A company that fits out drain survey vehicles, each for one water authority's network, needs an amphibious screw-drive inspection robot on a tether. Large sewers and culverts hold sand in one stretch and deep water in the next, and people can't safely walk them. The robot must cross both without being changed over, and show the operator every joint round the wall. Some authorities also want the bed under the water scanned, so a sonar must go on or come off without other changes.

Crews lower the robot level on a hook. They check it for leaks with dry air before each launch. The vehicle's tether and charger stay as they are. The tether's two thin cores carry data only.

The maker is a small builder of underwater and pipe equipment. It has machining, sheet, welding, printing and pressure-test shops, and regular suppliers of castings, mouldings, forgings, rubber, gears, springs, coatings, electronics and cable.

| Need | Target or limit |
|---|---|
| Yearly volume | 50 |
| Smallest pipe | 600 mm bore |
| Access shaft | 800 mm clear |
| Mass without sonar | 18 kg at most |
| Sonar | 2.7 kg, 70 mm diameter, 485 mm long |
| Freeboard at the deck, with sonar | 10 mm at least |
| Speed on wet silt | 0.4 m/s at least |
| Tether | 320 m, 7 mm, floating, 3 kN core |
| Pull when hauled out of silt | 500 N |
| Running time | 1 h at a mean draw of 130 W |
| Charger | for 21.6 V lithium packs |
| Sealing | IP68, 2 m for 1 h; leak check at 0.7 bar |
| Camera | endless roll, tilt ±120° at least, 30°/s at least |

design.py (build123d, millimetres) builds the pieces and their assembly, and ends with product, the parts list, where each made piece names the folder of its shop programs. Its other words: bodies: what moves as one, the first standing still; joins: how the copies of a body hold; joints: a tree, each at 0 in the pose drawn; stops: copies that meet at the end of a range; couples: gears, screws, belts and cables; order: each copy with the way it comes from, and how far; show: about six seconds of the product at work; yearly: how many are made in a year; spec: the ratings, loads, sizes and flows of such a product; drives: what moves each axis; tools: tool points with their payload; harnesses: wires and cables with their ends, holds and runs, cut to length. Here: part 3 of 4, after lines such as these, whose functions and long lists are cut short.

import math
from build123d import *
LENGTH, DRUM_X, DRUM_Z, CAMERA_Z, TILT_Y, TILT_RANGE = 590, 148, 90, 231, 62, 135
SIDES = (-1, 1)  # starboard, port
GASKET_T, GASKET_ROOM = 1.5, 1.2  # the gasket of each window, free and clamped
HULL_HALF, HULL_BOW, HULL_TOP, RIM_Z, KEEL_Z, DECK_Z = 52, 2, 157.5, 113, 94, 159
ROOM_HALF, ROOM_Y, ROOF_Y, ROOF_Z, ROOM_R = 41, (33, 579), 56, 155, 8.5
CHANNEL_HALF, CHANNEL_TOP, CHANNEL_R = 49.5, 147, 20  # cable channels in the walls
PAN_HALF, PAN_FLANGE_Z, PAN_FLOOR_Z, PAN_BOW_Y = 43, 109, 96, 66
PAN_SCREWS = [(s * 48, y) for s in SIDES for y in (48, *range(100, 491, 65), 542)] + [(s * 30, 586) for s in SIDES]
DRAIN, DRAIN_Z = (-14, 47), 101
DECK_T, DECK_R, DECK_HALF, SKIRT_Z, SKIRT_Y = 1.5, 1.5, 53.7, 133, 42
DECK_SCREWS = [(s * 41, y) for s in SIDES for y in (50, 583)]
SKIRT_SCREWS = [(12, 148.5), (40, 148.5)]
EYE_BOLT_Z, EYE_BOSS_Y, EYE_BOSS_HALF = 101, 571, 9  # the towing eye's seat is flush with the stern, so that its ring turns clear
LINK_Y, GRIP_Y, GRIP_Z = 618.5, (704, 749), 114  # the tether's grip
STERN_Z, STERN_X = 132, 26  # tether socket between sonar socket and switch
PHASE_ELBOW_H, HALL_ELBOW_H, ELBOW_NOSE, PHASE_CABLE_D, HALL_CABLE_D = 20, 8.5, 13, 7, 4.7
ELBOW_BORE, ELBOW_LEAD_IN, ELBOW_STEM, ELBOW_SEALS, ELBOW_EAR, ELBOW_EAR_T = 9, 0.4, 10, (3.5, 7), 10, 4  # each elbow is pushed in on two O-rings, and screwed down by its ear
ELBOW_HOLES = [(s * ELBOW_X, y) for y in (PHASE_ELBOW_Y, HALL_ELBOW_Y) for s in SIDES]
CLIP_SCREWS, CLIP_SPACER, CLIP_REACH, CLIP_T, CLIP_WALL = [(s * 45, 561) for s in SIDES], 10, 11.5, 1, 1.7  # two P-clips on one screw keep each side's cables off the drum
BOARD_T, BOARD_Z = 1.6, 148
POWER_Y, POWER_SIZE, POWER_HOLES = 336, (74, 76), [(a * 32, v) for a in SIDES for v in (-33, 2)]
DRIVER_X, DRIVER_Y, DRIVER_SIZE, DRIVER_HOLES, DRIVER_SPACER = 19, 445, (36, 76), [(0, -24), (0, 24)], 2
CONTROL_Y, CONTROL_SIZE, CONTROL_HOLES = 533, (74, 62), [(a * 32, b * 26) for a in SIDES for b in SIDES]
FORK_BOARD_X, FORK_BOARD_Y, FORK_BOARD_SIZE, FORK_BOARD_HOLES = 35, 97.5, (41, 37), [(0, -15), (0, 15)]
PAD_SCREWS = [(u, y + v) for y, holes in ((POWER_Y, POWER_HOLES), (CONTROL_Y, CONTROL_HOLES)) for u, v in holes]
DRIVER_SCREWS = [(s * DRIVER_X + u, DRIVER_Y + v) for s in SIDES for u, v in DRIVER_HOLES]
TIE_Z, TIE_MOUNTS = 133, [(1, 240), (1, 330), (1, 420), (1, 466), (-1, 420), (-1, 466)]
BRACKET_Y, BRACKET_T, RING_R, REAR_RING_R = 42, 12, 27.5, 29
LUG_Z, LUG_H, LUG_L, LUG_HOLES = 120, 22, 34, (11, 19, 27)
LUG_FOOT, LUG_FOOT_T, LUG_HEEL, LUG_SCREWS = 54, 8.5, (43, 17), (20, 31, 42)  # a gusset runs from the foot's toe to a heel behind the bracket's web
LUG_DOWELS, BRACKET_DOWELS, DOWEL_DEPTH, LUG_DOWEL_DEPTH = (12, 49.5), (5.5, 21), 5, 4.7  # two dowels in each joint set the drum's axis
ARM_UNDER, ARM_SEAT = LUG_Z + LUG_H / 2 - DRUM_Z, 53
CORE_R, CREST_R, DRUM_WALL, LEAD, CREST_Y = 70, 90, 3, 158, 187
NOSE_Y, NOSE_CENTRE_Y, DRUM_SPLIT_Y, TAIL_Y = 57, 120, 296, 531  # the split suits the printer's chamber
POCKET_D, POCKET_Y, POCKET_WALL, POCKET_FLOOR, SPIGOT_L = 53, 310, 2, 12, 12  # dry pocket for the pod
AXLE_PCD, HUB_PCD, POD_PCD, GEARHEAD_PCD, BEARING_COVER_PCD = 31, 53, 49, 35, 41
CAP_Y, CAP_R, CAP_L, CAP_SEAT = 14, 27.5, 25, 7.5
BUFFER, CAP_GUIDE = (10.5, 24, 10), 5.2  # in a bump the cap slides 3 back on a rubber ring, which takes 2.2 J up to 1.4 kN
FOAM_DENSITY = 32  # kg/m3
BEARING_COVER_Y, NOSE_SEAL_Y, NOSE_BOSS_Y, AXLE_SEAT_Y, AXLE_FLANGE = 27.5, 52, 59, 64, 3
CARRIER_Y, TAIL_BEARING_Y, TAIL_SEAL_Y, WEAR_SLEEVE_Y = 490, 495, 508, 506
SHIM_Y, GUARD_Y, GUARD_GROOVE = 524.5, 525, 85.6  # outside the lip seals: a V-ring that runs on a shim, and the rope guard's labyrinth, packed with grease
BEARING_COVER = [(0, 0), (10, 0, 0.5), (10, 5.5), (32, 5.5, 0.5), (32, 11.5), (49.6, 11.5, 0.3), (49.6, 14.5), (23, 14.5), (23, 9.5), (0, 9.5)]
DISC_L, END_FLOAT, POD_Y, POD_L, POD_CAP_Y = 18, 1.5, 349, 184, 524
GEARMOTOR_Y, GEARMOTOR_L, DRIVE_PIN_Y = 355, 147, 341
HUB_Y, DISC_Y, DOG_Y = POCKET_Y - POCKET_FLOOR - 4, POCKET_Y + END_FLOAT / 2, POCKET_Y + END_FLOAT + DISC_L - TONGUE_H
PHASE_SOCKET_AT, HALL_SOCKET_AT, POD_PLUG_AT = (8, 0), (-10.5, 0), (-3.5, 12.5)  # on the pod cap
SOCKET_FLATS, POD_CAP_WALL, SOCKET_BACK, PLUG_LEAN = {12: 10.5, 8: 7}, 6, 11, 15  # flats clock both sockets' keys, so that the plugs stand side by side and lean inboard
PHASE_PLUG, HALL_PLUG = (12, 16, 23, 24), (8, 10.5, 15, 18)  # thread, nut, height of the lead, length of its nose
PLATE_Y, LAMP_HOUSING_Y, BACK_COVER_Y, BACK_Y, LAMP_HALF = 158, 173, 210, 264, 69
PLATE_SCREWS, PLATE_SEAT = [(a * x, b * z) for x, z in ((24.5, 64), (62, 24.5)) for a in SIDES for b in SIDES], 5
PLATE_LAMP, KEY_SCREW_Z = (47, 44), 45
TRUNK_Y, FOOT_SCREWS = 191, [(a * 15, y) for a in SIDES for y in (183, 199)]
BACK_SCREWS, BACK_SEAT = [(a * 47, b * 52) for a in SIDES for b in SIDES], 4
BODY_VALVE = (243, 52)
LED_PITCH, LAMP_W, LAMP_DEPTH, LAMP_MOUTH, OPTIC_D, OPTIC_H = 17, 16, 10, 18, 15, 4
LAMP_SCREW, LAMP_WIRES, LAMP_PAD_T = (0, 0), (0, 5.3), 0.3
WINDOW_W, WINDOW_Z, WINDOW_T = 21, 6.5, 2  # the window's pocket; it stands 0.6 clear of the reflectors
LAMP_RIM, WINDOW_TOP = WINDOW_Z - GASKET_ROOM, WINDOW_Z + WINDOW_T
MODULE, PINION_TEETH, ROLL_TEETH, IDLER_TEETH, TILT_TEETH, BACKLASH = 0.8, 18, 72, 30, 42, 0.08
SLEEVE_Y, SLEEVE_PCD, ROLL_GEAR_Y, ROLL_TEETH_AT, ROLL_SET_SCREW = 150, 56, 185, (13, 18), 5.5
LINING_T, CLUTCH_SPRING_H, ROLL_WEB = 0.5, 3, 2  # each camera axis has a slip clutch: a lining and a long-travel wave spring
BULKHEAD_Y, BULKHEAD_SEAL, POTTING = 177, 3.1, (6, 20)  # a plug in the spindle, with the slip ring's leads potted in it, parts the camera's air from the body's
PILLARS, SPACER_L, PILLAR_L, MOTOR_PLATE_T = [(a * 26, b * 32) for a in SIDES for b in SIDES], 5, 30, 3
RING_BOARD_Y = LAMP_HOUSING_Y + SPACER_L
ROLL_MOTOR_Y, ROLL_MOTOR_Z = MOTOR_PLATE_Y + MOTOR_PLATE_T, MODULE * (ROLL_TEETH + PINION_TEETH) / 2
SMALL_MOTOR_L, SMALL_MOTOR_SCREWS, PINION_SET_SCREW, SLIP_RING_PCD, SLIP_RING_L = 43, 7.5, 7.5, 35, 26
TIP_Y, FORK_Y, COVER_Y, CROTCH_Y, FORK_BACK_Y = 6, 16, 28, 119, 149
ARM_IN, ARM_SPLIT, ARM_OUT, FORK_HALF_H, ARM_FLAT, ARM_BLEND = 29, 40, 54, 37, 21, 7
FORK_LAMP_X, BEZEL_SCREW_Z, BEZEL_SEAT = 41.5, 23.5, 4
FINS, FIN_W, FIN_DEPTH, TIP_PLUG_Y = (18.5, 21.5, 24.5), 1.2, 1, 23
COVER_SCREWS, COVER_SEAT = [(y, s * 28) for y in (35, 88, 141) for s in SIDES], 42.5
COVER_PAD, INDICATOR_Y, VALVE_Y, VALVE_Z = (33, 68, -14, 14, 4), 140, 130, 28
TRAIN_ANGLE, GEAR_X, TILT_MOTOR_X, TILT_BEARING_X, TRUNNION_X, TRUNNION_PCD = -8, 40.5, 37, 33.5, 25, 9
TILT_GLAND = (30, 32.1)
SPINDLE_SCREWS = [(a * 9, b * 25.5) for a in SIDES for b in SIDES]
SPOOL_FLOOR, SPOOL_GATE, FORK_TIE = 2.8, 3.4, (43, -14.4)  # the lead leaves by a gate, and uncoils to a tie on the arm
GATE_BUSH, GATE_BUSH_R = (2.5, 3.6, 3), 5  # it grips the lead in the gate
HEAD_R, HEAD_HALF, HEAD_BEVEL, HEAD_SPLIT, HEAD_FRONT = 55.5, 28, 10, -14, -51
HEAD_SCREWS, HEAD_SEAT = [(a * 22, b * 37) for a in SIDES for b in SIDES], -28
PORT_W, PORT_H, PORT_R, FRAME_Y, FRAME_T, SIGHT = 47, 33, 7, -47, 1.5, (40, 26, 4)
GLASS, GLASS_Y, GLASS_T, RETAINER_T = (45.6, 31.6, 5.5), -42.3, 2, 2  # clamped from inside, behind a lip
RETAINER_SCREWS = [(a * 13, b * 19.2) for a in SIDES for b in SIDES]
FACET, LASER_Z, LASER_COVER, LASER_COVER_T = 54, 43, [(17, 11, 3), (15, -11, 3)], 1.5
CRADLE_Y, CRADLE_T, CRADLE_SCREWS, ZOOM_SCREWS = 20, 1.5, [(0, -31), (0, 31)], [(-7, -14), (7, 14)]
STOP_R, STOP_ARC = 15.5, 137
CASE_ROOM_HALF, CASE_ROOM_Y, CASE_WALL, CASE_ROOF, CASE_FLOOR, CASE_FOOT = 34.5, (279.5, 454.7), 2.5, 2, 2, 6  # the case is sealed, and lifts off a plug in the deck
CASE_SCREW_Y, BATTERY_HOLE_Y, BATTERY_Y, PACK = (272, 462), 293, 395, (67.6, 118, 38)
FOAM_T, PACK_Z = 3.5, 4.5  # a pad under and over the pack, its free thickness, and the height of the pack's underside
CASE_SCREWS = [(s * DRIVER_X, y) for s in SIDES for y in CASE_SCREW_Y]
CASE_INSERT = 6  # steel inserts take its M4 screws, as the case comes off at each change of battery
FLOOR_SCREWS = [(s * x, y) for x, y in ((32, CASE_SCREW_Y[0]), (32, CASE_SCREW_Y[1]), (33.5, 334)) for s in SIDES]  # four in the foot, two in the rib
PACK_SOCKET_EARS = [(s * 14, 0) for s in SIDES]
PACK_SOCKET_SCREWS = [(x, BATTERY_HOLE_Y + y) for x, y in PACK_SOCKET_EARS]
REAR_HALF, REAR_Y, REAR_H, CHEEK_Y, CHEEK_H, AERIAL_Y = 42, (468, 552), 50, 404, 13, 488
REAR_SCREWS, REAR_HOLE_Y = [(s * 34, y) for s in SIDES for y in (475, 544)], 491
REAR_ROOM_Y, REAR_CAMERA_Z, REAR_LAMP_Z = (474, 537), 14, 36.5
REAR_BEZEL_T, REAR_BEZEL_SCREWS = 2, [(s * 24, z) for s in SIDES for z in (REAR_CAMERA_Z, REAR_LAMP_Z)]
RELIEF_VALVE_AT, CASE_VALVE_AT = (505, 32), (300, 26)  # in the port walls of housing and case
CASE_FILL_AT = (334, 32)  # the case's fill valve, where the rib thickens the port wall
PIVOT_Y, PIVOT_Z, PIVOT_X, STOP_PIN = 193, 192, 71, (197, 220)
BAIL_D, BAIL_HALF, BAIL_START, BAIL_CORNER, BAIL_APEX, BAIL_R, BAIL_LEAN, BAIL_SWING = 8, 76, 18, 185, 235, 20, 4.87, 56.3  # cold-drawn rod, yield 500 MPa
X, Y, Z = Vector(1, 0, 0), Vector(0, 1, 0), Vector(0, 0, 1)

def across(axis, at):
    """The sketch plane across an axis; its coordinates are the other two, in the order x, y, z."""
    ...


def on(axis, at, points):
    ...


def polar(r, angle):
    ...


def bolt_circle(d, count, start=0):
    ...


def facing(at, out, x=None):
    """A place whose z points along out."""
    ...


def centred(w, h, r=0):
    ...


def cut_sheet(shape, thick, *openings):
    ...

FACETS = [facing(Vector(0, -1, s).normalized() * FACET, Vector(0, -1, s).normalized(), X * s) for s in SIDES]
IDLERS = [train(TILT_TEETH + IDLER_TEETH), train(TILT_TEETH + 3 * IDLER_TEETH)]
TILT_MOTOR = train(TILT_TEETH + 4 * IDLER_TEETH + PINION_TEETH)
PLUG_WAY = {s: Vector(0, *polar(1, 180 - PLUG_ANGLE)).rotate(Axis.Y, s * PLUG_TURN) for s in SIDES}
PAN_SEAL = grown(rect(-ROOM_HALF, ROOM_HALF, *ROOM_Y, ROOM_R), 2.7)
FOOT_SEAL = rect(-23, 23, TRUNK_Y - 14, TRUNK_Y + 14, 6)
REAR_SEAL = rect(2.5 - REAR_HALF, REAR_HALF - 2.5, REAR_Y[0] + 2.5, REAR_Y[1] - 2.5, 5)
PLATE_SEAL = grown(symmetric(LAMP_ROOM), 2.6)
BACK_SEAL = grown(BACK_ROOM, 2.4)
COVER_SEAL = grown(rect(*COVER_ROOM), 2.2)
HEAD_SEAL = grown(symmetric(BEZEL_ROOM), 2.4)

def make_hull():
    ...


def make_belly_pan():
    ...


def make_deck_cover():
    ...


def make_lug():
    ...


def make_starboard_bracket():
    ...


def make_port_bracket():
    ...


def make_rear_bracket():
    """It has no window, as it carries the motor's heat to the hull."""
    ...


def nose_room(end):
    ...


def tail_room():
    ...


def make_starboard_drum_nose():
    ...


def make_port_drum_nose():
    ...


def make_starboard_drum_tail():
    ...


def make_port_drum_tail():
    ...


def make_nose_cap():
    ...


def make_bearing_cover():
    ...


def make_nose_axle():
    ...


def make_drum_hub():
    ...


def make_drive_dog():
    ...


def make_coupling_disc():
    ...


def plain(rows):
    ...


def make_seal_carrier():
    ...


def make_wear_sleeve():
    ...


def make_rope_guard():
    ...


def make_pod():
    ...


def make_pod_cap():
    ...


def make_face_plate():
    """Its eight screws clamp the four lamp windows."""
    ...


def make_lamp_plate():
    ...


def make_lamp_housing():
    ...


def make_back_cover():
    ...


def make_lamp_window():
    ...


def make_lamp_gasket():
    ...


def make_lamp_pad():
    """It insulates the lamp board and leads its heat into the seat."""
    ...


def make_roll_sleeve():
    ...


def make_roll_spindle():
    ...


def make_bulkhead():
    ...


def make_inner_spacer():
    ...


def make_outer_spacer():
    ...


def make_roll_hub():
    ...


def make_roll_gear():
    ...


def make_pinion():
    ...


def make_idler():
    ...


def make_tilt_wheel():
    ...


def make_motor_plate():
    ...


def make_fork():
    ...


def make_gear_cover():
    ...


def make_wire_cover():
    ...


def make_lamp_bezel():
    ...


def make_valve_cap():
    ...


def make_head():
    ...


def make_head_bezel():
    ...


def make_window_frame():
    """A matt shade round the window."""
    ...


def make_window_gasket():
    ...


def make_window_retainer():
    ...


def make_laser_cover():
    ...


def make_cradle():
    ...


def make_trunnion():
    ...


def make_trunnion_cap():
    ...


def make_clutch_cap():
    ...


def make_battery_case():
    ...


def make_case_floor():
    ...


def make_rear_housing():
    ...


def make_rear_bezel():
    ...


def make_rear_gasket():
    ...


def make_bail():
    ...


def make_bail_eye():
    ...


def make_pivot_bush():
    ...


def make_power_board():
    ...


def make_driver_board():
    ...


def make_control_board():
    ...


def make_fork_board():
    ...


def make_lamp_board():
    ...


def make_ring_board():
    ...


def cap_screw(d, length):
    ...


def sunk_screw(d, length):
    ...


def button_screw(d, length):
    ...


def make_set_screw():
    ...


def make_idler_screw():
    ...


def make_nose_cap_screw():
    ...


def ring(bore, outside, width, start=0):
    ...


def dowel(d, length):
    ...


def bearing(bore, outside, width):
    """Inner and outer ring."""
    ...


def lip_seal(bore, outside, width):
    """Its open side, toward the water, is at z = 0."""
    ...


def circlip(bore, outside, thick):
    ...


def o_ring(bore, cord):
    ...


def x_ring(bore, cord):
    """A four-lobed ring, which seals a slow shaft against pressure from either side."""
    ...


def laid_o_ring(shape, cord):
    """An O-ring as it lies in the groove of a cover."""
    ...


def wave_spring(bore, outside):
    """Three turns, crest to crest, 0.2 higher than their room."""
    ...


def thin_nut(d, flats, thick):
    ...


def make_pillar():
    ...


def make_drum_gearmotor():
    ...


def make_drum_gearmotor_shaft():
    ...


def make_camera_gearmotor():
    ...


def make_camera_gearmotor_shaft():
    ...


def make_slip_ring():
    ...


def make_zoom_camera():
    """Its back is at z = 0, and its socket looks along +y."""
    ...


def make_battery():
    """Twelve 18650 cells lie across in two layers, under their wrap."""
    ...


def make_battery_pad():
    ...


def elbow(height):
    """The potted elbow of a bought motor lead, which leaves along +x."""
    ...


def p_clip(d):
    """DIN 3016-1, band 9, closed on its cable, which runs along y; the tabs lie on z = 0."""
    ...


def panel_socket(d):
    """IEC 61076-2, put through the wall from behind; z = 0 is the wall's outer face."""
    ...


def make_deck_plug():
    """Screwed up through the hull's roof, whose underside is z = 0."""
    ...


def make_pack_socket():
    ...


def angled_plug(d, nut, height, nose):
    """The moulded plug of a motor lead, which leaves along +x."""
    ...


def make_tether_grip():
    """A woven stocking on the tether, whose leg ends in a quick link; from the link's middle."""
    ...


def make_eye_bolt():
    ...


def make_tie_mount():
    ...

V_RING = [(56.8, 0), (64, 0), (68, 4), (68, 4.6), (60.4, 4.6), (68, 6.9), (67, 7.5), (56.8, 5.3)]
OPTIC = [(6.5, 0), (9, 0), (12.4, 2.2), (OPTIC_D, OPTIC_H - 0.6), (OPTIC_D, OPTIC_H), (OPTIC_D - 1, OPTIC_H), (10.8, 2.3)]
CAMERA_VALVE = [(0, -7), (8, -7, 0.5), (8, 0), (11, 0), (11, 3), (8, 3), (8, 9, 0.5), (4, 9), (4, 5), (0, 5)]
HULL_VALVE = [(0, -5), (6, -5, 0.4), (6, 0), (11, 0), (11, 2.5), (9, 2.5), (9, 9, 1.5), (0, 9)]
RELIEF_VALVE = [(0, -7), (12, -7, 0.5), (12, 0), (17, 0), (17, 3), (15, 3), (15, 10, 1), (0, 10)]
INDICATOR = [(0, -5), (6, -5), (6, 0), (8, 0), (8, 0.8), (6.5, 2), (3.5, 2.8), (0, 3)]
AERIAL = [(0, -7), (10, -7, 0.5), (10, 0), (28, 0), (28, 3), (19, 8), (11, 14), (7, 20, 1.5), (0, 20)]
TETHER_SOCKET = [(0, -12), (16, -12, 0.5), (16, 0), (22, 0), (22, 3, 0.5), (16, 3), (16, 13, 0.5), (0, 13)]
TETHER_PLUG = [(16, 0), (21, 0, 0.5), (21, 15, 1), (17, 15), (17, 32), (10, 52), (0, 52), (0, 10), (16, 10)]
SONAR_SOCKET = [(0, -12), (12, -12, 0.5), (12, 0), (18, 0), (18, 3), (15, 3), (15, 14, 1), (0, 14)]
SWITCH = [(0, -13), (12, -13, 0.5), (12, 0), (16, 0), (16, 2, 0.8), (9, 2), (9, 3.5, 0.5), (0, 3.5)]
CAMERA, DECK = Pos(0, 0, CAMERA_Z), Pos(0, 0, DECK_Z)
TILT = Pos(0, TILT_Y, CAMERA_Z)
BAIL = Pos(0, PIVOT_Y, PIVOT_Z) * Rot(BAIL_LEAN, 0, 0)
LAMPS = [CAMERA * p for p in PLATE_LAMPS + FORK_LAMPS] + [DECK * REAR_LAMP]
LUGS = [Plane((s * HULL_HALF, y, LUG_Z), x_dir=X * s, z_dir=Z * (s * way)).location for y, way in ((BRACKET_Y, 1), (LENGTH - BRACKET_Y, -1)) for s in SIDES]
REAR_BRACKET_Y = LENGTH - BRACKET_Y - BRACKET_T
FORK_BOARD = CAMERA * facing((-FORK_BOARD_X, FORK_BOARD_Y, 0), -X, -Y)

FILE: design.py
RING_BOARD_PLACE = CAMERA * facing(Y * RING_BOARD_Y, Y, -X)
ZOOM = TILT * facing(Y * (CRADLE_Y - CRADLE_T), -Y)


def drums(y, out=Y):
    return [facing((s * DRUM_X, y, DRUM_Z), out) for s in SIDES]


def pods(y):
    """Each pod is turned so that its Hall socket lies inboard, and its plugs lean."""
    return [facing((s * DRUM_X, y, DRUM_Z), Y, (X * s).rotate(Axis.Y, -s * PLUG_LEAN)) for s in SIDES]


def drum_screws(y, out, circle):
    return [place * Pos(*p) for place in drums(y, out) for p in circle]


def roll_axis(y, z=0, out=Y):
    return CAMERA * facing((0, y, z), out, Z)


def tilt_axis(x, at=(TILT_Y, 0)):
    return CAMERA * facing((x, *at), X * math.copysign(1, x))


def on_spool(r, angle):
    u, v = polar(r, angle)
    return -GEAR_X - 4 - SPOOL_FLOOR - GATE_BUSH[1] / 2, TILT_Y + u, CAMERA_Z + v


def screws(frame, axis, at, points, out):
    return [frame * facing(p, axis * out) for p in on(axis, at, points)]


def hung(x, y):
    return facing((x, y, BOARD_Z), -Z, -X)


def meshed(counts):
    """The turn of each gear of the tilt train that puts its teeth in the gaps of the one before."""
    turns = [0]
    for before, count in zip(counts, counts[1:]):
        turns.append((TRAIN_ANGLE + 180 + 180 / count - (turns[-1] - TRAIN_ANGLE) * before / count) % (360 / count))
    return [Rot(0, 0, angle) for angle in turns]


TILT_MESH = meshed([TILT_TEETH, IDLER_TEETH, IDLER_TEETH, PINION_TEETH])
ROLL_HUB_PLACE, ROLL_GEAR_PLACE = roll_axis(ROLL_GEAR_Y), roll_axis(ROLL_GEAR_Y + ROLL_TEETH_AT[0])
PINIONS = [roll_axis(ROLL_GEAR_Y + ROLL_TEETH_AT[0], ROLL_MOTOR_Z) * Rot(0, 0, -90), tilt_axis(GEAR_X, TILT_MOTOR) * TILT_MESH[3]]
SMALL_MOTORS = [roll_axis(ROLL_MOTOR_Y, ROLL_MOTOR_Z, -Y), tilt_axis(TILT_MOTOR_X, TILT_MOTOR)]
SMALL_SHAFTS = [SMALL_MOTORS[0] * Rot(0, 0, -90), SMALL_MOTORS[1] * TILT_MESH[3]]
ELBOWS = [facing((*at, HULL_TOP), Z, Y) for at in ELBOW_HOLES]
PHASE_ELBOWS, HALL_ELBOWS = ELBOWS[:2], ELBOWS[2:]
PHASE_CLIPS, HALL_CLIPS = ([facing((*at, DECK_Z + CLIP_SPACER + CLIP_T), out, X * s) for s, at in zip(SIDES, CLIP_SCREWS)] for out in (Z, -Z))
POD_FACES = pods(LENGTH - BRACKET_Y)
PHASE_SOCKETS, HALL_SOCKETS, POD_PLUGS = ([place * Pos(*at) for place in POD_FACES] for at in (PHASE_SOCKET_AT, HALL_SOCKET_AT, POD_PLUG_AT))
PHASE_PLUGS, HALL_PLUGS = ([place * Pos(0, 0, 3) * Rot(0, 0, -s * 90) for s, place in zip(SIDES, sockets)] for sockets in (PHASE_SOCKETS, HALL_SOCKETS))
DECK_PLUG, PACK_SOCKET, CASE_VALVE = Pos(0, BATTERY_HOLE_Y, ROOF_Z), DECK * Pos(0, BATTERY_HOLE_Y, CASE_FLOOR), DECK * facing((CASE_ROOM_HALF + CASE_WALL, *CASE_VALVE_AT), X)

VENTS = [Pos(s * DRUM_X, NOSE_CENTRE_Y, DRUM_Z) * facing(PLUG_WAY[s] * (CORE_R - 6), PLUG_WAY[s]) for s in SIDES]

if __name__ == "__main__":
    lug, rear_bracket, nose_cap, nose_axle, hub, pod, pod_cap = make_lug(), make_rear_bracket(), make_nose_cap(), make_nose_axle(), make_drum_hub(), make_pod(), make_pod_cap()
    lamp_window, lamp_board, lamp_bezel, laser_cover, driver_board = make_lamp_window(), make_lamp_board(), make_lamp_bezel(), make_laser_cover(), make_driver_board()
    pinion, idler, trunnion, bail_eye, pivot_bush = make_pinion(), make_idler(), make_trunnion(), make_bail_eye(), make_pivot_bush()
    gearmotor, gearmotor_shaft, small_motor, small_shaft = make_drum_gearmotor(), make_drum_gearmotor_shaft(), make_camera_gearmotor(), make_camera_gearmotor_shaft()
    optic, pillar, tie_mount, skirt_screw, set_screw = plain(OPTIC), make_pillar(), make_tie_mount(), button_screw(3, 8), make_set_screw()
    phase_elbow, hall_elbow = elbow(PHASE_ELBOW_H), elbow(HALL_ELBOW_H)
    b6001, b6802, b6805, b6810 = bearing(12, 28, 8), bearing(15, 24, 5), bearing(25, 37, 7), bearing(50, 65, 7)

    def at_each(places, piece):
        return [place * piece for place in places]

    assembly = Compound(children=[
        Location() * make_hull(),  # Hull-1
        Location() * make_belly_pan(),  # Belly pan-1
        Location() * make_deck_cover(),  # Deck cover-1
        Pos(0, 0, RIM_Z + 0.5) * laid_o_ring(PAN_SEAL, 2),  # Pan O-ring-1
        *at_each(screws(Pos(), Z, PAN_FLANGE_Z, PAN_SCREWS, -1), cap_screw(3, 10)),  # Pan screw
        Pos(*DRAIN, KEEL_Z - 1) * ring(5.3, 10, 1),  # Drain washer-1
        facing((*DRAIN, KEEL_Z - 1), -Z) * cap_screw(5, 8),  # Drain screw-1
        *at_each(screws(Pos(), Z, DECK_Z, DECK_SCREWS, 1), cap_screw(5, 10)),  # Deck screw
        *at_each([p for s in SIDES for p in screws(Pos(), X, s * DECK_HALF, SKIRT_SCREWS, s)], skirt_screw),  # Skirt screw
        facing((0, LENGTH, EYE_BOLT_Z), Y, Z) * make_eye_bolt(),  # Eye bolt-1
        Pos(0, LINK_Y, EYE_BOLT_Z) * make_tether_grip(),  # Tether grip-1
        *at_each(LUGS, lug),  # Lug
        *at_each([p * facing((-5.5, y, 0), X) for p in LUGS for y in LUG_DOWELS], dowel(5, 10)),  # Lug dowel
        *at_each([Pos(s * (HULL_HALF + x), y + BRACKET_T / 2, DRUM_Z + ARM_UNDER - DOWEL_DEPTH) for y in (BRACKET_Y, REAR_BRACKET_Y) for s in SIDES for x in BRACKET_DOWELS], dowel(3, 8)),  # Bracket dowel
        *at_each([p * facing((LUG_FOOT_T, y, 0), X) for p in LUGS for y in LUG_SCREWS], cap_screw(5, 16)),  # Lug screw
        Pos(-DRUM_X, BRACKET_Y, DRUM_Z) * make_starboard_bracket(),  # Starboard bracket-1
        Pos(DRUM_X, BRACKET_Y, DRUM_Z) * make_port_bracket(),  # Port bracket-1
        Pos(-DRUM_X, REAR_BRACKET_Y, DRUM_Z) * rear_bracket,  # Rear bracket-1
        Pos(DRUM_X, LENGTH - BRACKET_Y, DRUM_Z) * Rot(0, 0, 180) * rear_bracket,  # Rear bracket-2
        *at_each([Pos(s * (HULL_HALF + x), y + BRACKET_T / 2, DRUM_Z + ARM_SEAT) for y in (BRACKET_Y, REAR_BRACKET_Y) for s in SIDES for x in LUG_HOLES[::2]], cap_screw(5, 20)),  # Bracket screw

        Pos(-DRUM_X, 0, DRUM_Z) * make_starboard_drum_nose(),  # Starboard drum nose-1
        Pos(-DRUM_X, 0, DRUM_Z) * make_starboard_drum_tail(),  # Starboard drum tail-1
        Pos(DRUM_X, 0, DRUM_Z) * make_port_drum_nose(),  # Port drum nose-1
        Pos(DRUM_X, 0, DRUM_Z) * make_port_drum_tail(),  # Port drum tail-1
        *at_each([Pos(s * DRUM_X, 0, DRUM_Z) for s in SIDES], nose_room(DRUM_SPLIT_Y - SPIGOT_L - 1)),  # Nose foam
        *at_each([Pos(s * DRUM_X, 0, DRUM_Z) for s in SIDES], tail_room()),  # Tail foam
        *at_each(drum_screws(AXLE_SEAT_Y, -Y, bolt_circle(AXLE_PCD, 4, 45)) + drum_screws(POCKET_Y - POCKET_FLOOR, -Y, bolt_circle(HUB_PCD, 4, 45)) + VENTS, ring(4, 5, 8, -8)),  # Drum insert
        *at_each(VENTS + POD_PLUGS, ring(4.3, 9, 0.8)),  # Test plug washer
        *at_each([p * Pos(0, 0, 0.8) for p in VENTS + POD_PLUGS], cap_screw(4, 8)),  # Test plug
        *at_each(drums(BRACKET_Y), nose_axle),  # Nose axle
        *at_each(drum_screws(AXLE_SEAT_Y - AXLE_FLANGE, -Y, bolt_circle(AXLE_PCD, 4, 45)), sunk_screw(4, 10)),  # Axle screw
        *at_each(drums(BRACKET_Y), b6001[0]),  # Nose bearing inner ring
        *at_each(drums(BRACKET_Y), b6001[1]),  # Nose bearing outer ring
        *at_each(drums(NOSE_BOSS_Y, -Y), lip_seal(15, 26, 7)),  # Nose lip seal
        *at_each(drums(BRACKET_Y, -Y), ring(5.3, 15, 1.2)),  # Axle end washer
        *at_each(drums(BRACKET_Y - 1.2, -Y), button_screw(5, 10)),  # Axle end screw
        *at_each(drums(BRACKET_Y + 0.35), o_ring(32, 1.5)),  # Nose O-ring
        *at_each(drums(BEARING_COVER_Y), make_bearing_cover()),  # Bearing cover
        *at_each(drum_screws(BRACKET_Y - 3, -Y, bolt_circle(BEARING_COVER_PCD, 4, 45)), sunk_screw(3, 10)),  # Bearing cover screw
        *at_each(drums(BEARING_COVER_Y + BEARING_COVER[2][1], -Y), ring(*BUFFER)),  # Nose buffer
        *at_each(drums(CAP_Y), nose_cap),  # Nose cap
        *at_each(drums(BEARING_COVER_Y, -Y), make_nose_cap_screw()),  # Nose cap screw
        *at_each(drums(HUB_Y), hub),  # Drum hub
        *at_each(drum_screws(HUB_Y, -Y, bolt_circle(HUB_PCD, 4, 45)), cap_screw(4, 12)),  # Hub screw
        *at_each(drums(CARRIER_Y), make_seal_carrier()),  # Seal carrier
        *at_each(drums(TAIL_BEARING_Y), b6810[0]),  # Tail bearing inner ring
        *at_each(drums(TAIL_BEARING_Y), b6810[1]),  # Tail bearing outer ring
        *at_each(drums(TAIL_BEARING_Y + 7), circlip(62.2, 66.8, 1.5)),  # Carrier circlip
        *at_each(drums(TAIL_SEAL_Y + 8, -Y) + drums(TAIL_SEAL_Y + 16, -Y), lip_seal(58, 72, 8)),  # Drive lip seal
        *at_each(drums(SHIM_Y), ring(60, 75, 1.5)),  # Seal shim
        *at_each(drums(POD_Y + POD_L, -Y), plain(V_RING)),  # Drive V-ring
        *at_each(drums(GUARD_Y), make_rope_guard()),  # Rope guard

        *at_each(drums(DISC_Y), make_coupling_disc()),  # Coupling disc
        *at_each([p * Rot(0, 0, 90) for p in drums(DOG_Y)], make_drive_dog()),  # Drive dog
        *at_each(pods(GEARMOTOR_Y), gearmotor),  # Drum gearmotor
        *at_each(drums(GEARMOTOR_Y), gearmotor_shaft),  # Drum gearmotor shaft
        *at_each([p * facing((-12, 0, 0), X) for p in drums(DRIVE_PIN_Y)], dowel(4, 24)),  # Drive pin
        *at_each([p for place in pods(POD_Y) for p in screws(place, Z, 0, bolt_circle(GEARHEAD_PCD, 4, 45), -1)], cap_screw(4, 12)),  # Gearhead screw
        *at_each(pods(POD_Y), pod),  # Pod
        *at_each(drums(WEAR_SLEEVE_Y), make_wear_sleeve()),  # Wear sleeve
        *at_each(pods(POD_CAP_Y), pod_cap),  # Pod cap
        *at_each(drums(POD_CAP_Y + 4.65), o_ring(40, 2)),  # Pod O-ring
        *at_each([place * Pos(*p) for place in POD_FACES for p in bolt_circle(POD_PCD, 6)], cap_screw(3, 25)),  # Pod rear screw
        *at_each(PHASE_SOCKETS, panel_socket(PHASE_PLUG[0])),  # Phase socket
        *at_each(HALL_SOCKETS, panel_socket(HALL_PLUG[0])),  # Hall socket
        *at_each([p * Pos(0, 0, -POD_CAP_WALL - 0.25) for p in PHASE_SOCKETS], o_ring(12.5, 1)),  # Phase socket O-ring
        *at_each([p * Pos(0, 0, -POD_CAP_WALL - 0.25) for p in HALL_SOCKETS], o_ring(8.5, 1)),  # Hall socket O-ring
        *at_each(PHASE_SOCKETS, thin_nut(12, 15, 2.8)),  # Phase socket nut
        *at_each(HALL_SOCKETS, thin_nut(8, 10, 2.8)),  # Hall socket nut
        *at_each(PHASE_PLUGS, angled_plug(*PHASE_PLUG)),  # Phase plug
        *at_each(HALL_PLUGS, angled_plug(*HALL_PLUG)),  # Hall plug
        *at_each(PHASE_ELBOWS, phase_elbow),  # Phase elbow
        *at_each(HALL_ELBOWS, hall_elbow),  # Hall elbow
        *at_each([p * Pos(0, 0, -z) for p in ELBOWS for z in ELBOW_SEALS], o_ring(7.5, 1)),  # Elbow O-ring
        *at_each([p * Pos(-ELBOW_EAR, 0, ELBOW_EAR_T) for p in ELBOWS], cap_screw(4, 10)),  # Elbow screw
        *at_each(screws(DECK, Z, 0, CLIP_SCREWS, 1), ring(4.3, 8, CLIP_SPACER)),  # Clip spacer
        *at_each(HALL_CLIPS, p_clip(HALL_CABLE_D)),  # Hall clip
        *at_each(PHASE_CLIPS, p_clip(PHASE_CABLE_D)),  # Phase clip
        *at_each([p * Pos(0, 0, CLIP_T) for p in PHASE_CLIPS], cap_screw(4, 20)),  # Clip screw

        CAMERA * make_lamp_housing(),  # Lamp housing-1
        DECK * Pos(0, 0, -0.35) * laid_o_ring(FOOT_SEAL, 1.5),  # Foot O-ring-1
        *at_each(screws(Pos(), Z, ROOF_Z, FOOT_SCREWS, -1), cap_screw(4, 12)),  # Foot screw
        CAMERA * make_back_cover(),  # Back cover-1
        CAMERA * across(Y, BACK_COVER_Y - 0.35).location * laid_o_ring(BACK_SEAL, 1.5),  # Back O-ring-1
        *at_each(screws(CAMERA, Y, BACK_COVER_Y + BACK_SEAT, BACK_SCREWS, 1), cap_screw(3, 10)),  # Back screw
        CAMERA * facing((-42, *BODY_VALVE), -X) * plain(HULL_VALVE),  # Hull valve-1
        CAMERA * make_lamp_plate(),  # Lamp plate-1
        CAMERA * make_face_plate(),  # Face plate-1
        CAMERA * across(Y, LAMP_HOUSING_Y + 0.5).location * laid_o_ring(PLATE_SEAL, 2),  # Plate O-ring-1
        *at_each(screws(CAMERA, Y, PLATE_Y + PLATE_SEAT, PLATE_SCREWS, -1), cap_screw(4, 16)),  # Plate screw
        roll_axis(PLATE_Y, KEY_SCREW_Z, -Y) * cap_screw(4, 6),  # Clocking screw-1
        *at_each(LAMPS, make_lamp_pad()),  # Lamp pad
        *at_each([p * Pos(0, 0, LAMP_PAD_T) for p in LAMPS], lamp_board),  # Lamp board
        *at_each([p * Pos(*LAMP_SCREW, LAMP_PAD_T + BOARD_T) for p in LAMPS], cap_screw(2, 5)),  # Lamp screw
        *at_each([p * Pos(s * LED_PITCH / 2, 0, LAMP_PAD_T + BOARD_T) for p in LAMPS for s in SIDES], optic),  # Reflector
        *at_each([p * Pos(0, 0, LAMP_RIM) for p in LAMPS], make_lamp_gasket()),  # Lamp gasket
        *at_each([p * Pos(0, 0, WINDOW_Z) for p in LAMPS], lamp_window),  # Lamp window

        roll_axis(SLEEVE_Y) * make_roll_sleeve(),  # Roll sleeve-1
        *at_each([roll_axis(SLEEVE_Y + y) for y in (12.35, 18.35)], o_ring(45, 2)),  # Sleeve O-ring
        *at_each(screws(CAMERA, Y, SLEEVE_Y + 3.5, bolt_circle(SLEEVE_PCD, 4, 45), -1), sunk_screw(3, 10)),  # Sleeve screw
        roll_axis(SLEEVE_Y + 5.6) * x_ring(28, 2.65),  # Roll X-ring-1
        *at_each([roll_axis(SLEEVE_Y + y) for y in (11, 28)], b6805[0]),  # Roll bearing inner ring
        *at_each([roll_axis(SLEEVE_Y + y) for y in (11, 28)], b6805[1]),  # Roll bearing outer ring
        roll_axis(SLEEVE_Y + 18) * make_inner_spacer(),  # Inner spacer-1
        roll_axis(SLEEVE_Y + 18) * make_outer_spacer(),  # Outer spacer-1
        roll_axis(SLEEVE_Y + 35) * circlip(33.6, 38.2, 1.5),  # Sleeve circlip-1
        roll_axis(FORK_BACK_Y) * make_roll_spindle(),  # Roll spindle-1
        roll_axis(FORK_BACK_Y - 0.35) * o_ring(30, 1.5),  # Spindle O-ring-1
        *at_each(screws(CAMERA, Y, FORK_BACK_Y + 4, SPINDLE_SCREWS, 1), sunk_screw(3, 10)),  # Spindle screw
        ROLL_HUB_PLACE * make_roll_hub(),  # Roll hub-1
        ROLL_GEAR_PLACE * ring(25.2, 46, LINING_T, -LINING_T),  # Roll clutch lining-1
        ROLL_GEAR_PLACE * make_roll_gear(),  # Roll gear-1
        ROLL_GEAR_PLACE * Pos(0, 0, ROLL_WEB - 0.1) * wave_spring(26, 34),  # Roll clutch spring-1
        roll_axis(FORK_BACK_Y + 54) * ring(25, 35, 1),  # Roll clutch washer-1
        roll_axis(ROLL_GEAR_Y + 8) * ring(33.1, 48, 3),  # Roll magnet-1
        roll_axis(FORK_BACK_Y + 55) * thin_nut(25, 30, 3.5),  # Roll clutch nut-1
        *at_each(PINIONS, pinion),  # Pinion
        *at_each([p * facing((0, 5.5, PINION_SET_SCREW), Y) for p in PINIONS] + [ROLL_HUB_PLACE * facing((0, y, ROLL_SET_SCREW), out) for y, out in ((16, Y), (-10.5, -Y))], set_screw),  # Set screw
        *at_each(SMALL_MOTORS, small_motor),  # Camera gearmotor
        *at_each(SMALL_SHAFTS, small_shaft),  # Camera gearmotor shaft
        *at_each([p * Pos(0, s * SMALL_MOTOR_SCREWS, MOTOR_PLATE_T) for p in SMALL_MOTORS for s in SIDES], sunk_screw(2.5, 6)),  # Motor screw
        *at_each(screws(CAMERA, Y, LAMP_HOUSING_Y, PILLARS, 1), ring(3.2, 6, SPACER_L)),  # Board spacer
        RING_BOARD_PLACE * make_ring_board(),  # Ring board-1
        *at_each(screws(CAMERA, Y, RING_BOARD_Y + BOARD_T, PILLARS, 1), pillar),  # Pillar
        CAMERA * facing(Y * ROLL_MOTOR_Y, -Y) * make_motor_plate(),  # Motor plate-1
        *at_each(screws(CAMERA, Y, ROLL_MOTOR_Y, PILLARS, 1), cap_screw(3, 8)),  # Pillar screw
        roll_axis(ROLL_MOTOR_Y) * make_slip_ring(),  # Slip ring-1
        roll_axis(ROLL_MOTOR_Y) * ring(0, 7.9, 29, -9),  # Slip ring rotor-1
        roll_axis(ROLL_MOTOR_Y) * ring(7.8, 11.1, 4, -9),  # Rotor sleeve-1
        roll_axis(BULKHEAD_Y) * make_bulkhead(),  # Bulkhead-1
        roll_axis(BULKHEAD_Y + BULKHEAD_SEAL) * o_ring(9.5, 1.5),  # Bulkhead O-ring-1
        roll_axis(BULKHEAD_Y) * ring(3, *POTTING),  # Bulkhead potting-1
        *at_each(screws(CAMERA, Y, ROLL_MOTOR_Y + 2.4, bolt_circle(SLIP_RING_PCD, 3, 30), 1), cap_screw(3, 6)),  # Slip ring screw

        CAMERA * make_fork(),  # Fork-1
        CAMERA * make_gear_cover(),  # Gear cover-1
        CAMERA * Rot(0, 180, 0) * make_wire_cover(),  # Wire cover-1
        *at_each([CAMERA * across(X, s * (ARM_SPLIT + 0.35)).location for s in SIDES], laid_o_ring(COVER_SEAL, 1.5)),  # Cover O-ring
        *at_each([p for s in SIDES for p in screws(CAMERA, X, s * COVER_SEAT, COVER_SCREWS, s)], cap_screw(2.5, 8)),  # Cover screw
        *at_each([tilt_axis(s * (ARM_OUT - 2.7), (TIP_PLUG_Y, 0)) for s in SIDES], cap_screw(2.5, 5)),  # Tip screw
        tilt_axis(-ARM_OUT, (INDICATOR_Y, 0)) * plain(INDICATOR),  # Pressure lamp-1
        *at_each([CAMERA * Rot(0, 180, 0), CAMERA], lamp_bezel),  # Lamp bezel
        *at_each(screws(CAMERA, Y, TIP_Y + BEZEL_SEAT, [(a * FORK_LAMP_X, b * BEZEL_SCREW_Z) for a in SIDES for b in SIDES], -1), cap_screw(3, 12)),  # Bezel screw
        CAMERA * Pos(0, VALVE_Y, VALVE_Z) * plain(CAMERA_VALVE),  # Camera valve-1
        CAMERA * Pos(0, VALVE_Y, VALVE_Z + 3) * make_valve_cap(),  # Valve cap-1
        FORK_BOARD * make_fork_board(),  # Fork board-1
        *at_each([FORK_BOARD * Pos(*p, BOARD_T) for p in FORK_BOARD_HOLES], cap_screw(2, 5)),  # Fork board screw
        *at_each([tilt_axis(s * (TILT_GLAND[0] + 0.15)) for s in SIDES], x_ring(15, 1.8)),  # Tilt X-ring
        *at_each([tilt_axis(s * TILT_BEARING_X) for s in SIDES], b6802[0]),  # Tilt bearing inner ring
        *at_each([tilt_axis(s * TILT_BEARING_X) for s in SIDES], b6802[1]),  # Tilt bearing outer ring
        *at_each([tilt_axis(s * TRUNNION_X) for s in SIDES], trunnion),  # Trunnion
        *at_each([tilt_axis(s * (TRUNNION_X + 1.7)) for s in SIDES], o_ring(13.5, 1)),  # Trunnion O-ring
        tilt_axis(-GEAR_X - 4) * make_trunnion_cap(),  # Trunnion cap-1
        facing(on_spool(GATE_BUSH_R, 180), -Y) * ring(*GATE_BUSH),  # Gate bush-1
        tilt_axis(-ARM_SPLIT, FORK_TIE) * tie_mount,  # Fork tie mount-1
        tilt_axis(GEAR_X + 4) * make_clutch_cap(),  # Clutch cap-1
        *at_each([tilt_axis(s * (GEAR_X + 5.5)) * Pos(*p) for s in SIDES for p in bolt_circle(TRUNNION_PCD, 3)], cap_screw(2, 25)),  # Trunnion screw
        tilt_axis(-GEAR_X) * ring(15.1, 22, 4),  # Tilt magnet-1
        tilt_axis(GEAR_X) * ring(15.2, 23, LINING_T),  # Tilt clutch lining-1
        tilt_axis(GEAR_X + LINING_T) * make_tilt_wheel(),  # Tilt wheel-1
        tilt_axis(GEAR_X + 4) * wave_spring(15.3, 21),  # Clutch wave washer-1
        *at_each([tilt_axis(ARM_SPLIT + 0.1, at) * mesh for at, mesh in zip(IDLERS, TILT_MESH[1:])], idler),  # Idler
        *at_each([tilt_axis(ARM_SPLIT, at) for at in IDLERS], make_idler_screw()),  # Idler screw
        tilt_axis(HEAD_HALF - 1.5, (TILT_Y + STOP_R, 0)) * dowel(3, 12),  # Tilt stop pin-1

        TILT * make_head(),  # Head-1
        TILT * make_head_bezel(),  # Head bezel-1
        TILT * across(Y, HEAD_SPLIT - 0.35).location * laid_o_ring(HEAD_SEAL, 1.5),  # Head O-ring-1
        *at_each(screws(TILT, Y, HEAD_SEAT, HEAD_SCREWS, -1), cap_screw(3, 20)),  # Head screw
        TILT * facing(Y * GLASS_Y, -Y) * cut_sheet(centred(*GLASS), GLASS_T),  # Sapphire window-1
        TILT * facing(Y * (GLASS_Y - GLASS_T - GASKET_ROOM), Y) * make_window_gasket(),  # Window gasket-1
        TILT * facing(Y * GLASS_Y, Y) * make_window_retainer(),  # Window retainer-1
        *at_each(screws(TILT, Y, GLASS_Y + RETAINER_T, RETAINER_SCREWS, 1), cap_screw(3, 5)),  # Retainer screw
        TILT * facing(Y * FRAME_Y, -Y) * make_window_frame(),  # Window frame-1
        *at_each([TILT * p * Pos(0, 0, -LASER_COVER_T) for p in FACETS], laser_cover),  # Laser cover
        *at_each([TILT * facing((0, HEAD_SPLIT - 1, s * LASER_Z), -Y) for s in SIDES], ring(0, 6, 10)),  # Laser
        TILT * facing(Y * CRADLE_Y, -Y) * make_cradle(),  # Cradle-1
        *at_each(screws(TILT, Y, CRADLE_Y - CRADLE_T, CRADLE_SCREWS, -1), cap_screw(4, 8)),  # Cradle screw
        ZOOM * make_zoom_camera(),  # Zoom camera-1
        ZOOM * facing((-6, 20.5, 8), Y) * tie_mount,  # Head tie mount-1
        *at_each(screws(TILT, Y, CRADLE_Y, ZOOM_SCREWS, 1), cap_screw(2, 5)),  # Zoom screw

        DECK * make_battery_case(),  # Battery case-1
        DECK * Pos(0, BATTERY_Y, PACK_Z) * make_battery(),  # Battery-1
        *at_each([DECK * Pos(0, BATTERY_Y, PACK_Z + z) for z in (-FOAM_T, PACK[2])], make_battery_pad()),  # Battery pad
        DECK * make_case_floor(),  # Case floor-1
        *at_each(screws(DECK, Z, 0, FLOOR_SCREWS + PACK_SOCKET_SCREWS, -1), sunk_screw(2.5, 6)),  # Floor screw
        PACK_SOCKET * make_pack_socket(),  # Pack socket-1
        DECK_PLUG * make_deck_plug(),  # Deck plug-1
        DECK_PLUG * Pos(0, 0, -0.35) * o_ring(17, 1.5),  # Deck plug O-ring-1
        *at_each(screws(DECK, Z, 0, CASE_SCREWS, 1), ring(4, CASE_INSERT, 6, -6.1)),  # Case insert
        *at_each(screws(DECK, Z, CASE_FOOT, CASE_SCREWS, 1), cap_screw(4, 12)),  # Case screw
        DECK * make_rear_housing(),  # Rear housing-1
        DECK * Pos(0, 0, -0.35) * laid_o_ring(REAR_SEAL, 1.5),  # Rear O-ring-1
        *at_each(screws(Pos(), Z, ROOF_Z, REAR_SCREWS, -1), cap_screw(3, 10)),  # Roof screw
        DECK * Pos(0, AERIAL_Y, REAR_H) * plain(AERIAL),  # Positioning receiver-1
        DECK * facing((0, REAR_Y[1] - 2.5, REAR_CAMERA_Z), -Y) * ring(0, 16, 24),  # Rear camera-1
        DECK * facing((0, REAR_Y[1] - WINDOW_T - GASKET_ROOM, REAR_CAMERA_Z), Y) * make_rear_gasket(),  # Rear gasket-1
        DECK * facing((0, REAR_Y[1], REAR_CAMERA_Z), -Y) * ring(0, WINDOW_W, WINDOW_T),  # Rear window-1
        DECK * across(Y, REAR_Y[1] + REAR_BEZEL_T).location * make_rear_bezel(),  # Rear bezel-1
        *at_each(screws(DECK, Y, REAR_Y[1] + REAR_BEZEL_T, REAR_BEZEL_SCREWS, 1), cap_screw(3, 8)),  # Rear bezel screw

        *at_each([DECK * facing((REAR_HALF, *RELIEF_VALVE_AT), X), CASE_VALVE], plain(RELIEF_VALVE)),  # Relief valve
        CASE_VALVE * facing(Z * -CASE_WALL, -Z) * thin_nut(12, 15, 2.8),  # Relief valve nut-1
        DECK * facing((CASE_ROOM_HALF + CASE_WALL, *CASE_FILL_AT), X) * plain(HULL_VALVE),  # Case fill valve-1
        BAIL * make_bail(),  # Bail-1
        *at_each([BAIL * facing(X * (s * BAIL_HALF), X) for s in SIDES], bail_eye),  # Bail eye
        *at_each([facing((s * PIVOT_X, PIVOT_Y, PIVOT_Z), X * s) for s in SIDES], pivot_bush),  # Pivot bush
        *at_each([facing((s * (PIVOT_X + 14), PIVOT_Y, PIVOT_Z), X * s) for s in SIDES], sunk_screw(6, 25)),  # Pivot screw
        *at_each([facing((s * (LAMP_HALF - 10), *STOP_PIN), X * s) for s in SIDES], dowel(8, 22)),  # Bail stop pin

        hung(0, POWER_Y) * make_power_board(),  # Power board-1
        *at_each(screws(Pos(), Z, BOARD_Z, DRIVER_SCREWS, -1), ring(3.2, 6, DRIVER_SPACER)),  # Driver spacer
        *at_each([hung(s * DRIVER_X, DRIVER_Y) * Pos(0, 0, DRIVER_SPACER) for s in SIDES], driver_board),  # Driver board
        *at_each(screws(Pos(), Z, BOARD_Z - DRIVER_SPACER - BOARD_T, DRIVER_SCREWS, -1), cap_screw(3, 8)),  # Driver screw
        hung(0, CONTROL_Y) * make_control_board(),  # Control board-1
        *at_each(screws(Pos(), Z, BOARD_Z - BOARD_T, PAD_SCREWS, -1), cap_screw(4, 6)),  # Board screw
        *at_each([facing((s * CHANNEL_HALF, y, TIE_Z), X * -s) for s, y in TIE_MOUNTS], tie_mount),  # Tie mount
        facing((0, LENGTH, STERN_Z), Y) * plain(TETHER_SOCKET),  # Tether socket-1
        facing((0, LENGTH + 3, STERN_Z), Y) * plain(TETHER_PLUG),  # Tether plug-1
        facing((STERN_X, LENGTH, STERN_Z), Y) * plain(SONAR_SOCKET),  # Sonar socket-1
        facing((-STERN_X, LENGTH, STERN_Z), Y) * plain(SWITCH),  # Main switch-1
    ])


# The product
# Afloat at 15.9 kg it lies within 1 degree of level, with 19 of freeboard amidships, and rights itself with 1.1 N m at 10 degrees of heel.
# The sonar weighs 2.7 kg and displaces 1.9 l: with it the trim stays, with 13 of freeboard and 0.6 N m.

def made(material, finish, *names):
    return {name: {"folder": name.lower().replace(" ", "_"), "material": material, "finish": finish} for name in names}


def bought(name, finish, material, grams, *threads, **more):
    return {"bought": name, "finish": finish, "material": material, "grams": grams, **({"threads": list(threads)} if threads else {}), **more}


def thread(male, d, pitch, start, end, at=(0, 0)):
    return {"male": male, "d": d, "pitch": pitch, "from": [*at, start], "to": [*at, end]}


def cover_seal(shape, cord):
    length = shape.faces()[0].outer_wire().length
    return bought(f"O-ring {length / math.pi - cord:.0f} x {cord} NBR 70", "black rubber", "rubber NBR", round(length * cord ** 2 / 1000, 1))


def stainless(**sizes):
    return {name.replace("_", " "): {"bought": size, "finish": "stainless steel", "material": "stainless steel 316"} for name, size in sizes.items()}


def each(name, *numbers):
    return [f"{name}-{k}" for k in numbers]


def span(name, first, count):
    return each(name, *range(first, first + count))


def share(name, k, count):
    """The k-th set of so many copies."""
    return span(name, (k - 1) * count + 1, count)


def both_rings(name, k):
    return [f"{name} inner ring-{k}", f"{name} outer ring-{k}"]


def put(copies, way=None, travel=30):
    return {"put": [copies] if isinstance(copies, str) else copies, **({"from": list(way), "travel": travel} if way else {})}


def group(name, *steps):
    return {"group": name, "steps": list(steps)}


ALU, SILVER, STEEL = "aluminium 6061-T6", "aluminium", "stainless steel 316"
DRUM_MOTOR = "brushless gear motor 42 mm, 24 V 190 W 9 A 7600 rpm, 0.24 N m, Hall sensors and thermistor, planetary 28:1"
CAMERA_MOTOR = "DC gear motor 20 mm, 12 V 3 W, 488:1, 28 rpm, 0.35 N m"
SLIP_RING = "capsule slip ring 22 mm, 12 ways, 2 A, for 100 Mbit/s Ethernet"
BATTERY_CONNECTOR = "coaxial blind-mate battery connector, 2 poles, 60 V 40 A, IP68 mated and open"
HANDS = {1: "Starboard", 2: "Port"}
PHASE_LEAD = "motor lead 3 x 1.5, 16 A, IP68, with potted flanged elbow for a 9 mm bore, and moulded angled plug M12 L-coded"
HALL_LEAD = "sensor lead 6 x 0.14, screened, IP68, with potted flanged elbow for a 9 mm bore, and moulded angled plug M8"

pieces = {
    **made(ALU, SILVER, "Hull", "Belly pan", "Lug", "Starboard bracket", "Port bracket", "Rear bracket", "Lamp housing", "Lamp plate", "Face plate", "Back cover", "Rear housing", "Fork", "Gear cover", "Wire cover",
           "Lamp bezel", "Head", "Head bezel", "Roll sleeve", "Valve cap", "Drum hub", "Drive dog", "Seal carrier", "Bearing cover", "Pod", "Pod cap", "Inner spacer", "Outer spacer", "Roll spindle", "Roll hub", "Bulkhead", "Trunnion cap"),
    **made(ALU, "black paint", "Battery case"),
    **made("aluminium 7075-T6", SILVER, "Roll gear"),
    **made("aluminium 5052-H32", SILVER, "Deck cover", "Laser cover", "Cradle", "Motor plate", "Rear bezel", "Case floor"),
    **made("PA12", "#1c1e24 paint", "Starboard drum nose", "Starboard drum tail", "Port drum nose", "Port drum tail"),
    **made("acetal (POM)", "black plastic", "Nose cap", "Rope guard"),
    **made("silicone", "black rubber", "Lamp gasket", "Window gasket", "Rear gasket"),
    **made("silicone", "grey rubber", "Lamp pad"),  # filled with ceramic, 3 W/m K
    **made("aluminium 5052-H32", "black paint", "Window frame"),
    **made("acetal (POM)", "white plastic", "Idler", "Coupling disc"),
    **made(STEEL, "stainless steel", "Nose axle", "Wear sleeve", "Trunnion", "Clutch cap", "Window retainer", "Bail", "Bail eye"),
    **made("stainless steel 303", "stainless steel", "Pinion"),
    **made("brass C360", "brass", "Tilt wheel"),
    **made("phosphor bronze", "nickel", "Pivot bush"),
    **made("PC", "clear", "Lamp window"),
    **made("foam", "dark grey foam", "Battery pad"),
    **made("FR4", "green", "Power board", "Driver board", "Control board", "Ring board", "Fork board"),
    **made("FR4", "white", "Lamp board"),
    **stainless(Pan_screw="ISO4762 M3x10", Drain_screw="ISO4762 M5x8", Deck_screw="ISO4762 M5x10", Skirt_screw="ISO7380 M3x8", Lug_dowel="ISO2338 5x10", Lug_screw="ISO4762 M5x16",
                Bracket_screw="ISO4762 M5x20", Test_plug="ISO4762 M4x8", Axle_screw="ISO10642 M4x10", Hub_screw="ISO4762 M4x12", Drive_pin="ISO2338 4x24",
                Gearhead_screw="ISO4762 M4x12", Bracket_dowel="ISO2338 3x8", Pod_rear_screw="ISO4762 M3x25", Foot_screw="ISO4762 M4x12", Back_screw="ISO4762 M3x10",
                Plate_screw="ISO4762 M4x16", Clocking_screw="ISO4762 M4x6", Lamp_screw="ISO4762 M2x5", Sleeve_screw="ISO10642 M3x10", Spindle_screw="ISO10642 M3x10", Set_screw="ISO4026 M3x4",
                Motor_screw="ISO10642 M2.5x6", Pillar_screw="ISO4762 M3x8", Slip_ring_screw="ISO4762 M3x6", Cover_screw="ISO4762 M2.5x8", Tip_screw="ISO4762 M2.5x5", Bezel_screw="ISO4762 M3x12",
                Fork_board_screw="ISO4762 M2x5", Trunnion_screw="ISO4762 M2x25", Tilt_stop_pin="ISO2338 3x12", Head_screw="ISO4762 M3x20", Cradle_screw="ISO4762 M4x8", Zoom_screw="ISO4762 M2x5",
                Roof_screw="ISO4762 M3x10", Case_screw="ISO4762 M4x12", Board_screw="ISO4762 M4x6", Pivot_screw="ISO10642 M6x25", Bail_stop_pin="ISO2338 8x22",
                Axle_end_screw="ISO7380 M5x10", Axle_end_washer="ISO7093 M5", Bearing_cover_screw="ISO10642 M3x10", Retainer_screw="ISO4762 M3x5", Rear_bezel_screw="ISO4762 M3x8", Driver_screw="ISO4762 M3x8",
                Elbow_screw="ISO4762 M4x10", Clip_screw="ISO4762 M4x20", Floor_screw="ISO10642 M2.5x6"),
    **{f"{name} bearing {race} ring": {"bought": f"BEARING {size}", "material": "stainless steel 420"} for name, size in (("Nose", 6001), ("Tail", 6810), ("Roll", 6805), ("Tilt", 6802)) for race in ("inner", "outer")},
    **{f"{name} O-ring": {"bought": f"ORING {size}", "material": "rubber NBR"} for name, size in (("Pod", "40x2"), ("Nose", "32x1.5"), ("Sleeve", "45x2"), ("Spindle", "30x1.5"), ("Trunnion", "13.5x1"),
       ("Elbow", "7.5x1"), ("Phase socket", "12.5x1"), ("Hall socket", "8.5x1"), ("Bulkhead", "9.5x1.5"), ("Deck plug", "17x1.5"))},
    **{f"{name} O-ring": cover_seal(shape, cord) for name, shape, cord in (("Pan", PAN_SEAL, 2), ("Plate", PLATE_SEAL, 2), ("Foot", FOOT_SEAL, 1.5), ("Back", BACK_SEAL, 1.5), ("Cover", COVER_SEAL, 1.5),
                                                                         ("Head", HEAD_SEAL, 1.5), ("Rear", REAR_SEAL, 1.5))},
    **{f"{name} lip seal": bought(f"rotary shaft seal {size} NBR, pressure type with dirt lip, stainless spring", "black rubber", "rubber NBR", grams)
       for name, size, grams in (("Drive", "58 x 72 x 8", 16), ("Nose", "15 x 26 x 7", 5))},  # packed with grease
    **{f"{name} foam": bought(f"two-part polyurethane resin for {litres} l of rigid closed-cell foam, {FOAM_DENSITY} kg/m3", "yellow plastic", "resin", round(FOAM_DENSITY * litres))
       for name, litres in (("Nose", 2.8), ("Tail", 2.3))},  # a holed drum still floats
    **{f"{name} X-ring": bought(f"X-ring {size} NBR 70", "black rubber", "rubber NBR", grams) for name, size, grams in (("Roll", "28 x 2.65", 0.7), ("Tilt", "15 x 1.8", 0.2))},
    **{f"{name} circlip": bought(f"circlip {size}", "stainless steel", "stainless spring steel 301", grams, flexible=True)
       for name, size, grams in (("Carrier", "SB 65 x 1.5, without lugs", 5), ("Sleeve", "SB 37 x 1.5, without lugs", 3))},
    "Drain washer": {"bought": "NYLON M5"},
    "Test plug washer": {"bought": "NYLON M4"},
    "Drum insert": {"bought": "INSERT M4x8"},
    "Tether grip": bought("woven cable grip for 7 mm cable, with quick link, 3 kN", "stainless steel", STEEL, 18),
    "Eye bolt": bought("eye bolt M6 x 12, for the tether's grip", "stainless steel", STEEL, 17, thread(True, 6, 1, 0, -12)),
    "Idler screw": bought("shoulder screw 4 x 5, M3", "stainless steel", STEEL, 2, thread(True, 3, 0.5, 0, -5)),
    "Nose cap screw": bought("shoulder screw 5 x 6, M4", "stainless steel", STEEL, 3.5, thread(True, 4, 0.7, 0, -5)),
    "Nose buffer": bought("rubber buffer ring 24 x 10.5 x 10, 70 Shore A", "black rubber", "rubber NBR", 4.5),
    "Drive V-ring": bought("V-ring seal VA-60 NBR, for shafts of 58 to 63", "black rubber", "rubber NBR", 6),
    "Seal shim": bought("shim ring DIN 988 60 x 75 x 1.5", "stainless steel", STEEL, 19),
    **{f"{name} clip": bought(f"rubber-lined P-clip DIN 3016-1, {size} x 9, for M4", "stainless steel", STEEL, grams) for name, size, grams in (("Phase", 7, 3), ("Hall", 5, 2.5))},
    "Clip spacer": bought("spacer sleeve 4.3 x 8 x 10", "stainless steel", STEEL, 3),
    "Case insert": bought("threaded insert M4 in M6, 6 long, screw-locking", "stainless steel", STEEL, 0.7, thread(True, CASE_INSERT, 1, -0.1, -6.1), thread(False, 4, 0.7, -0.1, -6.1)),
    "Bulkhead potting": bought("two-part epoxy potting resin, 0.5 ml", "black plastic", "resin", 0.5),  # the leads are etched where it holds them
    "Clutch wave washer": bought("crest-to-crest wave spring 15 x 21, free height 7, 120 N at 3", "stainless steel", "stainless spring steel 301", 2, flexible=True),
    "Roll clutch spring": bought("crest-to-crest wave spring 26 x 34, free height 5.5, 210 N at 3", "stainless steel", "stainless spring steel 301", 4, flexible=True),
    "Roll clutch nut": bought("thin hexagon lock nut M25 x 0.75", "nickel", "brass C360", 8, thread(False, 25, 0.75, 0, 3.5)),
    "Roll clutch washer": bought("shim ring DIN 988 25 x 35 x 1", "stainless steel", STEEL, 4),
    **{f"{name} clutch lining": bought(f"friction washer {size} x 0.5, organic, dry, friction 0.35", "brown plastic", "phenolic laminate", grams) for name, size, grams in (("Roll", "25 x 46", 1), ("Tilt", "15 x 23", 0.2))},
    "Roll magnet": bought("ring magnet 33 x 48 x 3, sintered NdFeB, diametral", "nickel", "steel", 21),
    "Tilt magnet": bought("ring magnet 15 x 22 x 4, sintered NdFeB, diametral", "nickel", "steel", 6),
    "Board spacer": bought("spacer sleeve 3.2 x 6 x 5", "brass", "brass C360", 1),
    "Driver spacer": bought("spacer sleeve 3.2 x 6 x 2", "brass", "brass C360", 0.4),
    "Pillar": bought("hexagon pillar M3 x 30, male and female", "brass", "brass C360", 7, thread(True, 3, 0.5, 0, -12), thread(False, 3, 0.5, PILLAR_L, PILLAR_L - 8)),
    **dict.fromkeys(("Tie mount", "Head tie mount", "Fork tie mount"), bought("adhesive cable tie mount 12.5 x 12.5", "white plastic", "PA6", 0.3)),
    "Drum gearmotor": bought(DRUM_MOTOR, "blackened steel", "steel", 900, *[thread(False, 4, 0.7, 0, 10, p) for p in bolt_circle(GEARHEAD_PCD, 4, 45)]),
    "Drum gearmotor shaft": bought(DRUM_MOTOR, "steel", "steel", 30),
    "Camera gearmotor": bought(CAMERA_MOTOR, "steel", "steel", 44, *[thread(False, 2.5, 0.45, 0, -4.5, (0, s * SMALL_MOTOR_SCREWS)) for s in SIDES]),
    "Camera gearmotor shaft": bought(CAMERA_MOTOR, "steel", "steel", 2),
    "Slip ring": bought(SLIP_RING, "black plastic", "ABS", 18),
    "Rotor sleeve": bought("soft silicone sleeve 8 x 11 x 4, 30 Shore A", "black rubber", "silicone", 0.2),
    "Gate bush": bought("silicone sleeve 2.5 x 3.6 x 3, 60 Shore A", "black rubber", "silicone", 0.1),
    "Slip ring rotor": bought(SLIP_RING, "black plastic", "ABS", 4),
    "Phase elbow": bought(f"elbow of the {PHASE_LEAD}", "black paint", ALU, 12),
    "Hall elbow": bought(f"elbow of the {HALL_LEAD}", SILVER, ALU, 8),
    "Phase plug": bought(f"plug of the {PHASE_LEAD}", "black plastic", "PBT-GF30", 18, thread(False, 12, 1, 0, 8)),
    "Hall plug": bought(f"plug of the {HALL_LEAD}", "black plastic", "PBT-GF30", 6, thread(False, 8, 1, 0, 8)),
    "Phase socket": bought("rear-mounting panel socket M12 x 1 with flats, L-coded, 16 A, IP68", "stainless steel", STEEL, 14, thread(True, 12, 1, 0, 11)),
    "Hall socket": bought("rear-mounting panel socket M8 x 1 with flats, 6 poles 1.5 A, IP68", "stainless steel", STEEL, 6, thread(True, 8, 1, 0, 11)),
    **{f"{name} nut": bought(f"thin hexagon lock nut M{d} x 1", "stainless steel", STEEL, grams, thread(False, d, 1, 0, 2.8)) for name, d, grams in (("Phase socket", 12, 1.8), ("Hall socket", 8, 0.8), ("Relief valve", 12, 1.8))},
    "Deck plug": bought(f"bulkhead plug M16 x 1 of the {BATTERY_CONNECTOR}", "black plastic", "PBT-GF30", 16, thread(True, 16, 1, 0, DECK_Z - ROOF_Z - 0.2)),
    "Pack socket": bought(f"flanged socket of the {BATTERY_CONNECTOR}", "black plastic", "PBT-GF30", 16, *[thread(False, 2.5, 0.45, 0, 5, p) for p in PACK_SOCKET_EARS]),
    # valves, stern sockets, switch and receiver come with a seal under their collars, which is not drawn
    "Relief valve": bought("pressure relief valve M12 x 1, opens at 1.2 bar, 300 l/min at 2 bar, IP68", SILVER, ALU, 7, thread(True, 12, 1, 0, -7)),
    "Reflector": bought("metallised reflector 15 mm, 60 degrees", "chrome", "PC", 0.4),
